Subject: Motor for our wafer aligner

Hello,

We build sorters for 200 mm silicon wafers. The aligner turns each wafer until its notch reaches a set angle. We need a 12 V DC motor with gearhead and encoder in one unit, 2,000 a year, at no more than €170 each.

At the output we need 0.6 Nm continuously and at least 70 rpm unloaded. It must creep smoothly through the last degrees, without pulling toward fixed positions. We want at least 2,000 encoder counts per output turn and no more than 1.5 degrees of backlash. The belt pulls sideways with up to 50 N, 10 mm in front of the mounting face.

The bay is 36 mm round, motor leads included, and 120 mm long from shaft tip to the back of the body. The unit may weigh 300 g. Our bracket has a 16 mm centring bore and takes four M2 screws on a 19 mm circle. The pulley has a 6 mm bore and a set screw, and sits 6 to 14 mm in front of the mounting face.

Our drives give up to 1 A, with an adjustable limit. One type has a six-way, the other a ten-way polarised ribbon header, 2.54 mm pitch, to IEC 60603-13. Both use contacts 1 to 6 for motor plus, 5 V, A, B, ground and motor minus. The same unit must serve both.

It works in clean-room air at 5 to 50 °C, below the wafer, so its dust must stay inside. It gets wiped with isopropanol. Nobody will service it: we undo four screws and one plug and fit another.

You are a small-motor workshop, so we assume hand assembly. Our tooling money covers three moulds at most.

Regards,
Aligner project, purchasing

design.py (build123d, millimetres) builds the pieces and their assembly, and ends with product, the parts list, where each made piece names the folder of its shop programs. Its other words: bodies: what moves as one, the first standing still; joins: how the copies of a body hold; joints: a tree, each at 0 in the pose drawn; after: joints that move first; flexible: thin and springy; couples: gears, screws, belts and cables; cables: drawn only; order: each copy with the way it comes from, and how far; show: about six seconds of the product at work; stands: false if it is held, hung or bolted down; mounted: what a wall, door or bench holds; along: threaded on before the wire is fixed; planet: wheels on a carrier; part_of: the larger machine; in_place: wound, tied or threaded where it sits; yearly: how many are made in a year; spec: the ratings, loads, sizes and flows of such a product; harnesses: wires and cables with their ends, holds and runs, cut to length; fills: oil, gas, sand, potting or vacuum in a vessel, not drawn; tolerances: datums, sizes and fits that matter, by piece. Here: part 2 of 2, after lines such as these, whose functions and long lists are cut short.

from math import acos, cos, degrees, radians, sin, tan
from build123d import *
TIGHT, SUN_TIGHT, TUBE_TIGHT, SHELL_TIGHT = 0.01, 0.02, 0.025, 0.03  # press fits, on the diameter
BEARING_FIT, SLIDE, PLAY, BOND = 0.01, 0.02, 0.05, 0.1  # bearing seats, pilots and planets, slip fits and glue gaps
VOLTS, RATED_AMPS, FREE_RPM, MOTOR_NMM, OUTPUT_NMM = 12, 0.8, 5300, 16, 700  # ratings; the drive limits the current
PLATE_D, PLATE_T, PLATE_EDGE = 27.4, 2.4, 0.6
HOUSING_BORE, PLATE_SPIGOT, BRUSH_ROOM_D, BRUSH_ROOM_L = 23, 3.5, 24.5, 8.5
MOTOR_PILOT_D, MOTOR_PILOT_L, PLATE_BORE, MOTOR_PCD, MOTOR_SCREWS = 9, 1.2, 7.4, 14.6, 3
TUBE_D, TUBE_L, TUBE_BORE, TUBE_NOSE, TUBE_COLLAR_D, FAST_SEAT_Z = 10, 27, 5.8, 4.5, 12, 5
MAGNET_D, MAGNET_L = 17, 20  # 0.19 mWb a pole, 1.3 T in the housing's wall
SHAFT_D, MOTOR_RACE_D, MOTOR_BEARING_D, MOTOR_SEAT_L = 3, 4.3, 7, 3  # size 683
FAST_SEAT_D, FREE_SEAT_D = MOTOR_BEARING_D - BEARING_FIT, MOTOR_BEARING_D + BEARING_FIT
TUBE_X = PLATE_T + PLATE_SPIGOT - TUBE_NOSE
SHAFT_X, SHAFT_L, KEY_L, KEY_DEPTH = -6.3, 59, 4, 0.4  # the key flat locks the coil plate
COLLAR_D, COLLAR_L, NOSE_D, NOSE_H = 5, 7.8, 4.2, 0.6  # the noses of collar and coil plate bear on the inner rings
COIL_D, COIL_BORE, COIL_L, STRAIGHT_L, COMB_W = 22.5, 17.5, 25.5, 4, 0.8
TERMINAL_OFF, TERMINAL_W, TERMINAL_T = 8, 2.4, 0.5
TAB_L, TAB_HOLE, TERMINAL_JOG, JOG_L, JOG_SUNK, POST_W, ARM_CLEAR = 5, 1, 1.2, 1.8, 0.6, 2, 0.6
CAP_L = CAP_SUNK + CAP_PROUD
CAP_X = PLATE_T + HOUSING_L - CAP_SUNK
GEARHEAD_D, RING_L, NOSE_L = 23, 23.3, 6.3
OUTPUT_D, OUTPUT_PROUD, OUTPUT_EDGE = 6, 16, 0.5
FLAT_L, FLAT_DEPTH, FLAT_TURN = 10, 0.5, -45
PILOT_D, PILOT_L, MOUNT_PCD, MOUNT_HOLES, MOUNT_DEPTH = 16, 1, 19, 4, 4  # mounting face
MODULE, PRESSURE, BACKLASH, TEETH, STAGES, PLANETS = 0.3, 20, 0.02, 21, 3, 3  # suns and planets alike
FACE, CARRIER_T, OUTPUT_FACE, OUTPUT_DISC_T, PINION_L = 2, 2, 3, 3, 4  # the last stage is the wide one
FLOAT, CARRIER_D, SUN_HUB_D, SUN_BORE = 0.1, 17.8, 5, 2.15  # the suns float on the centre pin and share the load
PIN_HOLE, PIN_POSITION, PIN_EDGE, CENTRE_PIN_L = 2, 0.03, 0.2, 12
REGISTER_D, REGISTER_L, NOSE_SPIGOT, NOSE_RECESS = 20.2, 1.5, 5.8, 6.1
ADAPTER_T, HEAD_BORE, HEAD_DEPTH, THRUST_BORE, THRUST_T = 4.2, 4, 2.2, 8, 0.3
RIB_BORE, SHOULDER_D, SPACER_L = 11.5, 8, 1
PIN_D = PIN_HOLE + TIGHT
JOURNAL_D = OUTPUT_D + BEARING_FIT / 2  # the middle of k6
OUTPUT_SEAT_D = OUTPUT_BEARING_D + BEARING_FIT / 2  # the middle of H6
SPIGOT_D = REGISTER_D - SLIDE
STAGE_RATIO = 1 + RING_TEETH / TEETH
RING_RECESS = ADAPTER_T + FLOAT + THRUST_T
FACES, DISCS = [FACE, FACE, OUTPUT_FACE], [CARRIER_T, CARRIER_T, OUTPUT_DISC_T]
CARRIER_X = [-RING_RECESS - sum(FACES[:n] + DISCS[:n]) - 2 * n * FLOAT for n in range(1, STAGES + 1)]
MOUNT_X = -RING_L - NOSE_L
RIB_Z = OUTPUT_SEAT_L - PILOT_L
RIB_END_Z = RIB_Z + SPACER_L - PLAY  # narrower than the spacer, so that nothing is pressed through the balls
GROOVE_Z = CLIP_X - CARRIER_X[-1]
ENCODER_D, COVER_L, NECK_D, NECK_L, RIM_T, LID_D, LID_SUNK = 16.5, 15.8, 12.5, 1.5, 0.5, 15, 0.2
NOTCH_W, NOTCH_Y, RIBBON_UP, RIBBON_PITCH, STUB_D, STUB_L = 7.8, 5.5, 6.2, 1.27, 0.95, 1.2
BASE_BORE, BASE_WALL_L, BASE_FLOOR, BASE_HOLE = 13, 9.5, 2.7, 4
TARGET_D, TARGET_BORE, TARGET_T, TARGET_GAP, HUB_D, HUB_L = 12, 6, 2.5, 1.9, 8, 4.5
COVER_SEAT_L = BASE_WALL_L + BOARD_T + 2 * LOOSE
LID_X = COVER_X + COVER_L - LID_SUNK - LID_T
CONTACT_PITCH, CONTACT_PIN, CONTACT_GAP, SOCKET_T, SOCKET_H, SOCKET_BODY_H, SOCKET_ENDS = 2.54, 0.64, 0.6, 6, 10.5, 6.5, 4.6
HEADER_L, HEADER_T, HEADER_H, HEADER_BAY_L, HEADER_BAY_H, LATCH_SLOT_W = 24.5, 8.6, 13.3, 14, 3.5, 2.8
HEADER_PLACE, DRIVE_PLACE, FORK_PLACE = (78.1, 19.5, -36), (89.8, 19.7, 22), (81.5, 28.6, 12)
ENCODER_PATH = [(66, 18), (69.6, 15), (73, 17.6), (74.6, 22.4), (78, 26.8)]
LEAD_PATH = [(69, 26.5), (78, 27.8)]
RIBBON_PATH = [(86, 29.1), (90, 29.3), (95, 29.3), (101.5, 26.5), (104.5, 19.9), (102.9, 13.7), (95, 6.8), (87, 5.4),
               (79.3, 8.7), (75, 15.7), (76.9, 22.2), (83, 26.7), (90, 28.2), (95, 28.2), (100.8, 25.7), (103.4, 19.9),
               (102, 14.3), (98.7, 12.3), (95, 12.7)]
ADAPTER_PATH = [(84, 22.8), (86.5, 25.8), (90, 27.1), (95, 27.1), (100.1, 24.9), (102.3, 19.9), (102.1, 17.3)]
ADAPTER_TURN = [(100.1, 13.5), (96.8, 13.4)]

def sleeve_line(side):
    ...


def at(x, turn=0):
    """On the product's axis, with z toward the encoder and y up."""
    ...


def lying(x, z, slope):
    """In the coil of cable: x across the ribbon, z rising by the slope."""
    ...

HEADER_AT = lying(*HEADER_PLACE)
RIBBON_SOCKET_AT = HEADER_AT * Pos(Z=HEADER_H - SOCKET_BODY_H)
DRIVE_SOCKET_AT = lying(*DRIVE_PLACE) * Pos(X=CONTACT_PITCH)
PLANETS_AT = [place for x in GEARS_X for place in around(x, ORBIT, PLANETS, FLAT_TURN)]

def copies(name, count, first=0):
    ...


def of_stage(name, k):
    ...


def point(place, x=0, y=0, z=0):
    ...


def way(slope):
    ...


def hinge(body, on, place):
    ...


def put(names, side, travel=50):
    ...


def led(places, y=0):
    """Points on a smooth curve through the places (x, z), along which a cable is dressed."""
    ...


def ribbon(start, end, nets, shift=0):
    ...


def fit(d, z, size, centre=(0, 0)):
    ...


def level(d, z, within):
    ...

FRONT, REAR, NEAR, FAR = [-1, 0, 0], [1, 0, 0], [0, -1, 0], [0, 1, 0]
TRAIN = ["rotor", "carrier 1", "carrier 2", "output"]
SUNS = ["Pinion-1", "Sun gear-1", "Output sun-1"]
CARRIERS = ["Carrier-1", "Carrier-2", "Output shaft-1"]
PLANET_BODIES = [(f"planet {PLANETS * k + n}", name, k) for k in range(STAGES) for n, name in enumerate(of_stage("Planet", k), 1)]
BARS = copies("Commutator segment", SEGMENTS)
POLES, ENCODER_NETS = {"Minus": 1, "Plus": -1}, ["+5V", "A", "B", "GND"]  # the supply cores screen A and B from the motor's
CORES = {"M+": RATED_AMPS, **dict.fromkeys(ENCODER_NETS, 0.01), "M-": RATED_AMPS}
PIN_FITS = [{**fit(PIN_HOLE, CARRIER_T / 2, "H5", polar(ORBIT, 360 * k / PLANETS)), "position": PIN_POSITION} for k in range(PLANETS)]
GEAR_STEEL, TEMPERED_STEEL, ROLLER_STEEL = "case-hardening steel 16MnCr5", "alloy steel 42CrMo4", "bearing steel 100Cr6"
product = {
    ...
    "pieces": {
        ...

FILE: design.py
        "Brush": {"bought": "copper-graphite motor brush 2 x 3 x 2, tinned back", "material": "copper-graphite", "finish": "bronze", "grams": 0.06},
        **{name: {"bought": f"hardened oversize pin {PIN_D} x {length}, ground within 0.002", "material": ROLLER_STEEL, "finish": "steel"}
           for name, length in [("Planet pin", CARRIER_T + FACE), ("Output planet pin", OUTPUT_DISC_T + OUTPUT_FACE),
                                ("Centre pin", CENTRE_PIN_L)]},
        "Adapter screw, thread lock": {"bought": "ISO4762 M2x5"},
        "Encoder screw, thread lock": {"bought": "ISO7045 M1.6x6"},
        "Ribbon socket": {"bought": "IDC socket 2x3, 1 A", "material": "PBT-GF30", "finish": "#c9c5b4 plastic", "grams": 1},
        "Header": {"bought": "IDC cable header 2x3, 1 A", "material": "PBT-GF30", "finish": "#b4b5b1 plastic", "grams": 3},
        "Drive socket": {"bought": "IDC socket 2x5, 1 A", "material": "PBT-GF30", "finish": "#bdbdb8 plastic", "grams": 1.5},
        **{f"{pole} sleeve": {"bought": f"heat-shrink tube 3.2 mm, {pole.lower()} lead", "material": "LDPE", "finish": "black rubber",
                              "flexible": True} for pole in POLES},
        "Ribbon stub": {"bought": "cut end of a ribbon core", "material": "PVC", "finish": "#b4b5b1 plastic"},
        "Cable tie": {"bought": "cable tie 2.5 mm", "material": "PA6", "finish": "black plastic", "grams": 0.2},
    },
    "bodies": {
        "frame": ["Motor housing-1"],
        "rotor": ["Motor shaft-1", "Coil plate-1", "Coil-1", *BARS, "Shaft collar-1", "Rotor clip-1",
                  *copies("Motor bearing inner", 2), "Pinion-1", "Target hub-1", "Target magnet-1"],
        "carrier 1": ["Carrier-1", "Sun gear-1", *of_stage("Planet pin", 0)],
        "carrier 2": ["Carrier-2", "Output sun-1", *of_stage("Planet pin", 1)],
        "output": ["Output shaft-1", "Centre pin-1", *of_stage("Planet pin", 2), *copies("Output bearing inner", 2),
                   "Bearing spacer-1", "Shim-1", "Clip-1"],
        **{body: [name] for body, name, _ in PLANET_BODIES},
    },
    "joins": [
        ["Front plate-1", "Motor housing-1", "press"],  # with retaining compound
        ["Bearing tube-1", "Front plate-1", "press"],
        ["Field magnet-1", "Bearing tube-1", "glue"],
        ["Motor bearing outer-1", "Bearing tube-1", "press"],  # a transition fit, kept on its shoulder by the preload
        *[[name, "Motor shaft-1", "press"] for name in ("Pinion-1", "Target hub-1")],
        ["Rotor clip-1", "Motor shaft-1", "snap"],
        *[["Coil plate-1", name, "overmould"] for name in ("Motor shaft-1", *BARS)],
        ["Coil-1", "Coil plate-1", "glue"],  # epoxy, cured in a jig that holds the cup true to the shaft
        *[[name, "Coil-1", "solder"] for name in BARS],
        ["Motor housing-1", "Brush cap-1", "stake"],
        *[[f"Terminal-{n}", "Brush cap-1", "stake"] for n in (1, 2)],
        *[[f"Brush spring-{n}", f"{other}-{n}", "solder"] for n in (1, 2) for other in ("Terminal", "Brush")],
        *[[sun, carrier, "press"] for sun, carrier in zip(SUNS[1:], CARRIERS)],
        *[[name, CARRIERS[k], "press"] for k in range(STAGES) for name in of_stage("Planet pin", k)],
        ["Centre pin-1", "Output shaft-1", "press"],
        *[[name, "Output shaft-1", "press"] for name in copies("Output bearing inner", 2)],  # the outer rings slide up to the cap's rib
        *[["Ring gear-1", name, "glue"] for name in ("Front cap-1", "Adapter flange-1")],  # thread lock in both threads
        ["Clip-1", "Output shaft-1", "snap"],
        ["Target magnet-1", "Target hub-1", "glue"],
        ["Sensor board-1", "Encoder base-1", "glue"],
        ["Encoder cover-1", "Encoder base-1", "glue"],
        ["Encoder lid-1", "Encoder cover-1", "glue"],
        *[[name, "Encoder lid-1", "glue"] for name in copies("Ribbon stub", 2)],
        *[[f"{pole} sleeve-1", f"Terminal-{n}", "crimp"] for n, pole in enumerate(POLES, 1)],  # heat-shrunk on
        ["Ribbon socket-1", "Header-1", "press"],  # plugged in, and held by its spring contacts
    ],
    "joints": [*[hinge(body, "frame", at(x)) for body, x in zip(TRAIN, [TUBE_X, *CARRIER_X])],
               *[hinge(body, TRAIN[k + 1], place * Pos(Z=FACES[k] / 2)) for (body, _, k), place in zip(PLANET_BODIES, PLANETS_AT)]],
    "couples": [
        *[{"follows": TRAIN[k + 1], "drive": TRAIN[k], "ratio": 1 / STAGE_RATIO, "planet": True,
           "between": [of_stage("Planet", k)[0], SUNS[k]]} for k in range(STAGES)],
        *[{"follows": body, "drive": TRAIN[k], "ratio": 1 / STAGE_RATIO - 1, "planet": True,
           "between": [name, SUNS[k]]} for body, name, k in PLANET_BODIES],
    ],
    "fills": [{"in": "Ring gear-1", "of": "synthetic oil gear grease NLGI 1", "litres": 0.0004}],
    "order": [
        {"put": ["Front plate-1"]},
        put("Bearing tube-1", REAR),
        put("Field magnet-1", REAR),
        put("Motor housing-1", REAR),  # the magnet is magnetised in it, its poles in line with the brushes
        put(["Motor bearing outer-1", "Motor bearing inner-1"], FRONT),
        put("Wave washer-1", REAR),
        put(["Motor bearing outer-2", "Motor bearing inner-2"], REAR),
        {"group": "armature", "steps": [
            {"put": ["Motor shaft-1"]},
            *[put(name, REAR) for name in (*BARS, "Coil plate-1")],  # the plate is moulded round shaft and segments
            put("Coil-1", REAR)]},  # its taps are soldered, and the armature is balanced to G 6.3 with dabs of epoxy
        put("@armature", REAR, 60),
        put("Shaft collar-1", FRONT),
        put("Rotor clip-1", NEAR, 20),  # with the rotor pushed forward against the wave washer
        put("Pinion-1", FRONT),  # pressed flush, with the shaft's rear end on an anvil
        {"group": "brush gear", "steps": [
            {"put": ["Brush cap-1"]},
            *[put(copies(name, 2), FRONT) for name in ("Terminal", "Brush spring", "Brush")]]},
        put("@brush gear", REAR),  # brushes spread; turned to the neutral line, then staked
        put("Encoder base-1", REAR),
        put(copies("Encoder screw, thread lock", 2), REAR),
        {"group": "target", "steps": [{"put": ["Target hub-1"]}, put("Target magnet-1", REAR)]},  # magnetised on its hub
        put("@target", REAR),  # pressed to a gauge on the base, with the shaft's front end on an anvil
        put("Adapter flange-1", FRONT),
        put(copies("Adapter screw, thread lock", MOTOR_SCREWS), FRONT),
        *[{"group": TRAIN[k + 1], "steps": [
            {"put": [CARRIERS[k]]},
            put(SUNS[k + 1], FRONT),
            put(of_stage("Planet pin", k), REAR)]} for k in range(STAGES - 1)],
        {"group": "gearhead", "steps": [
            {"put": ["Output shaft-1"]},
            put(["Centre pin-1", *of_stage("Planet pin", 2)], REAR),
            put(["Output bearing outer-2", "Output bearing inner-2"], FRONT),
            put("Bearing spacer-1", FRONT),
            put("Front cap-1", FRONT),
            put(["Output bearing outer-1", "Output bearing inner-1"], FRONT),  # pressed by its inner ring, home on the spacer
            put("Shim-1", FRONT),
            put("Clip-1", NEAR, 20),
            put("Ring gear-1", REAR),
            put(of_stage("Planet", 2), REAR),
            put("@carrier 2", REAR),
            put(of_stage("Planet", 1), REAR),
            put("@carrier 1", REAR),
            put(of_stage("Planet", 0), REAR),
            put("Thrust plate-1", REAR)]},
        put("@gearhead", FRONT),  # greased, eased into mesh and screwed on
        {"group": "sensor", "steps": [{"put": ["Sensor board-1"]}]},  # the ribbon is soldered to the loose board, its tails cut to 0.8
        *[put(name, REAR) for name in ("@sensor", "Encoder cover-1", "Encoder lid-1")],
        put(copies("Ribbon stub", 2), REAR, 2),  # they come with the ribbon
        {"put": [f"{pole} sleeve-1" for pole in POLES], "in_place": "threaded"},  # slid along the leads, then shrunk
        put("Ribbon socket-1", REAR),
        put("Header-1", way(HEADER_PLACE[2] + 180), 8),
        put("Drive socket-1", FAR),  # it comes crimped on the adapter lead
        {"put": copies("Cable tie", 2), "in_place": "tied"},
    ],
    # Pin 1 is on the near side at every end, so the plugged pair joins like nets
    "harnesses": [
        {"name": "Motor ribbon",
         "ends": {"encoder": {"board": "Sensor board-1", "ref": "J1", "by": "solder", "out": way(12), "after": "Sensor board-1"},
                  **{pole: {"on": f"Terminal-{n}", "by": "solder", "out": REAR, "after": "Encoder lid-1",
                            "at": point(at(CAP_X + CAP_L), POLES[pole] * TERMINAL_OFF, TERMINAL_OFF, TAB_L)}
                     for n, pole in enumerate(POLES, 1)},
                  "fork": {"by": "strip", "at": point(lying(*FORK_PLACE)), "along": way(FORK_PLACE[2]), "row": FAR, "pitch": RIBBON_PITCH},
                  "socket": {"on": "Ribbon socket-1", "drawn": "Ribbon socket-1", "by": "IDC 2x3", "row": FAR, "keyed": "centre bump",
                             "fitted_in_place": True,
                             "at": point(RIBBON_SOCKET_AT, 0, SOCKET_T / 2, SOCKET_BODY_H + 1.5), "out": way(-8)}},
         "holds": {"relief": {"by": "glue", "on": "Encoder lid-1", "at": point(at(LID_X), 0, RIBBON_UP),
                              "along": REAR, "after": "Encoder lid-1"}},  # a bead beds the ribbon's whole width in the notch
         "runs": [{"via": ["encoder", 5, "relief", 29, *led(ENCODER_PATH), "fork"], "dressed": True},
                  *[{"via": [pole, 35, *[point(at(CAP_X + CAP_L), *centre) for centre in sleeve_line(side)[2:]],
                             *led(LEAD_PATH, side * 2.5 * RIBBON_PITCH), "fork"], "dressed": True} for pole, side in POLES.items()],
                  {"via": ["fork", 126, *led(RIBBON_PATH), "socket"], "dressed": True}],
         # The motor leads are the ribbon's own outer cores, split off at the fork
         "wires": [["M+", "Plus.1", "fork.1", "AWG28 grey", RATED_AMPS], ["M-", "Minus.1", "fork.6", "AWG28 grey", RATED_AMPS]],
         "cables": [ribbon("encoder", "fork", ENCODER_NETS, 1), ribbon("fork", "socket", CORES)]},
        {"name": "Adapter lead",  # its ribbon lies against the pin 1 end of the ten-way socket
         "ends": {"header": {"on": "Header-1", "drawn": "Header-1", "by": "IDC 2x3", "row": FAR, "keyed": "centre keyway",
                             "at": point(HEADER_AT, 0, HEADER_T / 2 - 1, HEADER_BAY_H - 0.6), "out": way(HEADER_PLACE[2] + 90)},
                  "drive": {"on": "Drive socket-1", "drawn": "Drive socket-1", "by": "IDC 2x5", "row": FAR, "keyed": "centre bump",
                            "at": point(DRIVE_SOCKET_AT, 0, -SOCKET_T / 2, SOCKET_BODY_H), "out": way(-108)}},
         "runs": [{"via": ["header", 41, *led(ADAPTER_PATH), *[[x, 0, z] for x, z in ADAPTER_TURN], "drive"], "dressed": True}],
         "cables": [ribbon("header", "drive", CORES)]},
    ],
    "tolerances": {name: {"general": "ISO 2768-fH", "features": features} for name, features in {
        "Motor housing": [fit(HOUSING_BORE, PLATE_SPIGOT / 2, "H6")],
        "Front plate": [fit(HOUSING_BORE + SHELL_TIGHT, PLATE_T + PLATE_SPIGOT / 2, "h6"), fit(TUBE_D, PLATE_T, "H6"),
                        fit(MOTOR_PILOT_D - SLIDE, -MOTOR_PILOT_L / 2, "h6")],
        "Bearing tube": [fit(TUBE_D + TUBE_TIGHT, TUBE_NOSE / 2, "h6"), fit(TUBE_D - BOND, TUBE_L / 2, "h7"),
                         fit(FAST_SEAT_D, FAST_SEAT_Z + MOTOR_SEAT_L / 2, "H6"), fit(FREE_SEAT_D, TUBE_L - MOTOR_SEAT_L / 2, "JS6")],
        "Field magnet": [fit(MAGNET_D, MAGNET_L / 2, "h8"), fit(TUBE_D, MAGNET_L / 2, "H8")],
        "Coil": [fit(COIL_D, COIL_L / 4, "h11"), fit(COIL_BORE, COIL_L / 4, "H11")],
        "Motor shaft": [fit(SHAFT_D, SHAFT_L / 2, "h5")],
        "Shaft collar": [fit(SHAFT_D + SLIDE, COLLAR_L / 2, "H7")],
        "Pinion": [fit(SHAFT_D - TIGHT, PINION_L / 2, "JS5")],
        "Target hub": [fit(SHAFT_D - TIGHT, HUB_L / 2, "JS5")],
        "Adapter flange": [fit(MOTOR_PILOT_D, ADAPTER_T / 2, "H6"), fit(SPIGOT_D, ADAPTER_T - REGISTER_L / 2, "h6")],
        **{name: [fit(SUN_HUB_D + SUN_TIGHT, face + CARRIER_T / 2, "h5"), fit(SUN_BORE, face, "H11")]
           for name, face in (("Sun gear", FACE), ("Output sun", OUTPUT_FACE))},
        **{name: [fit(PIN_D + SLIDE, FACE / 2, "H9")] for name in ("Planet", "Output planet")},  # after nitriding
        "Carrier": [fit(SUN_HUB_D, CARRIER_T / 2, "H6"), *PIN_FITS],
        "Output shaft": [fit(JOURNAL_D, GROOVE_Z / 2, "js6"), fit(OUTPUT_D, GROOVE_Z - 1, "h7"), fit(PIN_HOLE, 0, "H5"), *PIN_FITS],
        "Ring gear": [fit(REGISTER_D, NOSE_RECESS - REGISTER_L / 2, "H6"), fit(REGISTER_D, RING_L - RING_RECESS + REGISTER_L / 2, "H6")],
        "Front cap": [fit(SPIGOT_D, NOSE_L + NOSE_SPIGOT - REGISTER_L / 2, "h6"), fit(PILOT_D, -PILOT_L / 2, "h8"),
                      fit(OUTPUT_SEAT_D, RIB_Z - 1, "JS6"), fit(OUTPUT_SEAT_D, RIB_END_Z + 1, "JS6"),
                      *[level((RIB_BORE + OUTPUT_SEAT_D) / 2, z, 0.02) for z in (RIB_Z, RIB_END_Z)]],
        "Encoder base": [fit(LID_D - PLAY, BASE_WALL_L, "h8")],
        "Encoder cover": [fit(LID_D, COVER_SEAT_L / 2, "H8")],
    }.items()},
    "spec": {"volts": VOLTS, "watts": VOLTS * RATED_AMPS, "rpm": FREE_RPM, "grams": 250, "range_c": [0, 60], "celsius": [0, 60],
             "mates": [["Front cap-1", f"PCD {MOUNT_PCD}"], ["Front cap-1", "M2"]],
             "work": [{"drive": "rotor", "by": "motor", "out": "output", "travel": 360 / STAGE_RATIO ** STAGES,
                       "newtons": OUTPUT_NMM, "rated": MOTOR_NMM}],
             "loads": [{"joint": "output", "newton_metres": OUTPUT_NMM / 1000},
                       {"on": "Output shaft-1", "newtons": 60, "way": [0, 0, -1], "at": point(at(MOUNT_X - FLAT_L))}]},
    "show": [{"move": {"rotor": 180 * STAGE_RATIO ** STAGES}, "seconds": 4, "steady": True},
             {"move": {"rotor": 135 * STAGE_RATIO ** STAGES}, "seconds": 2}],
}
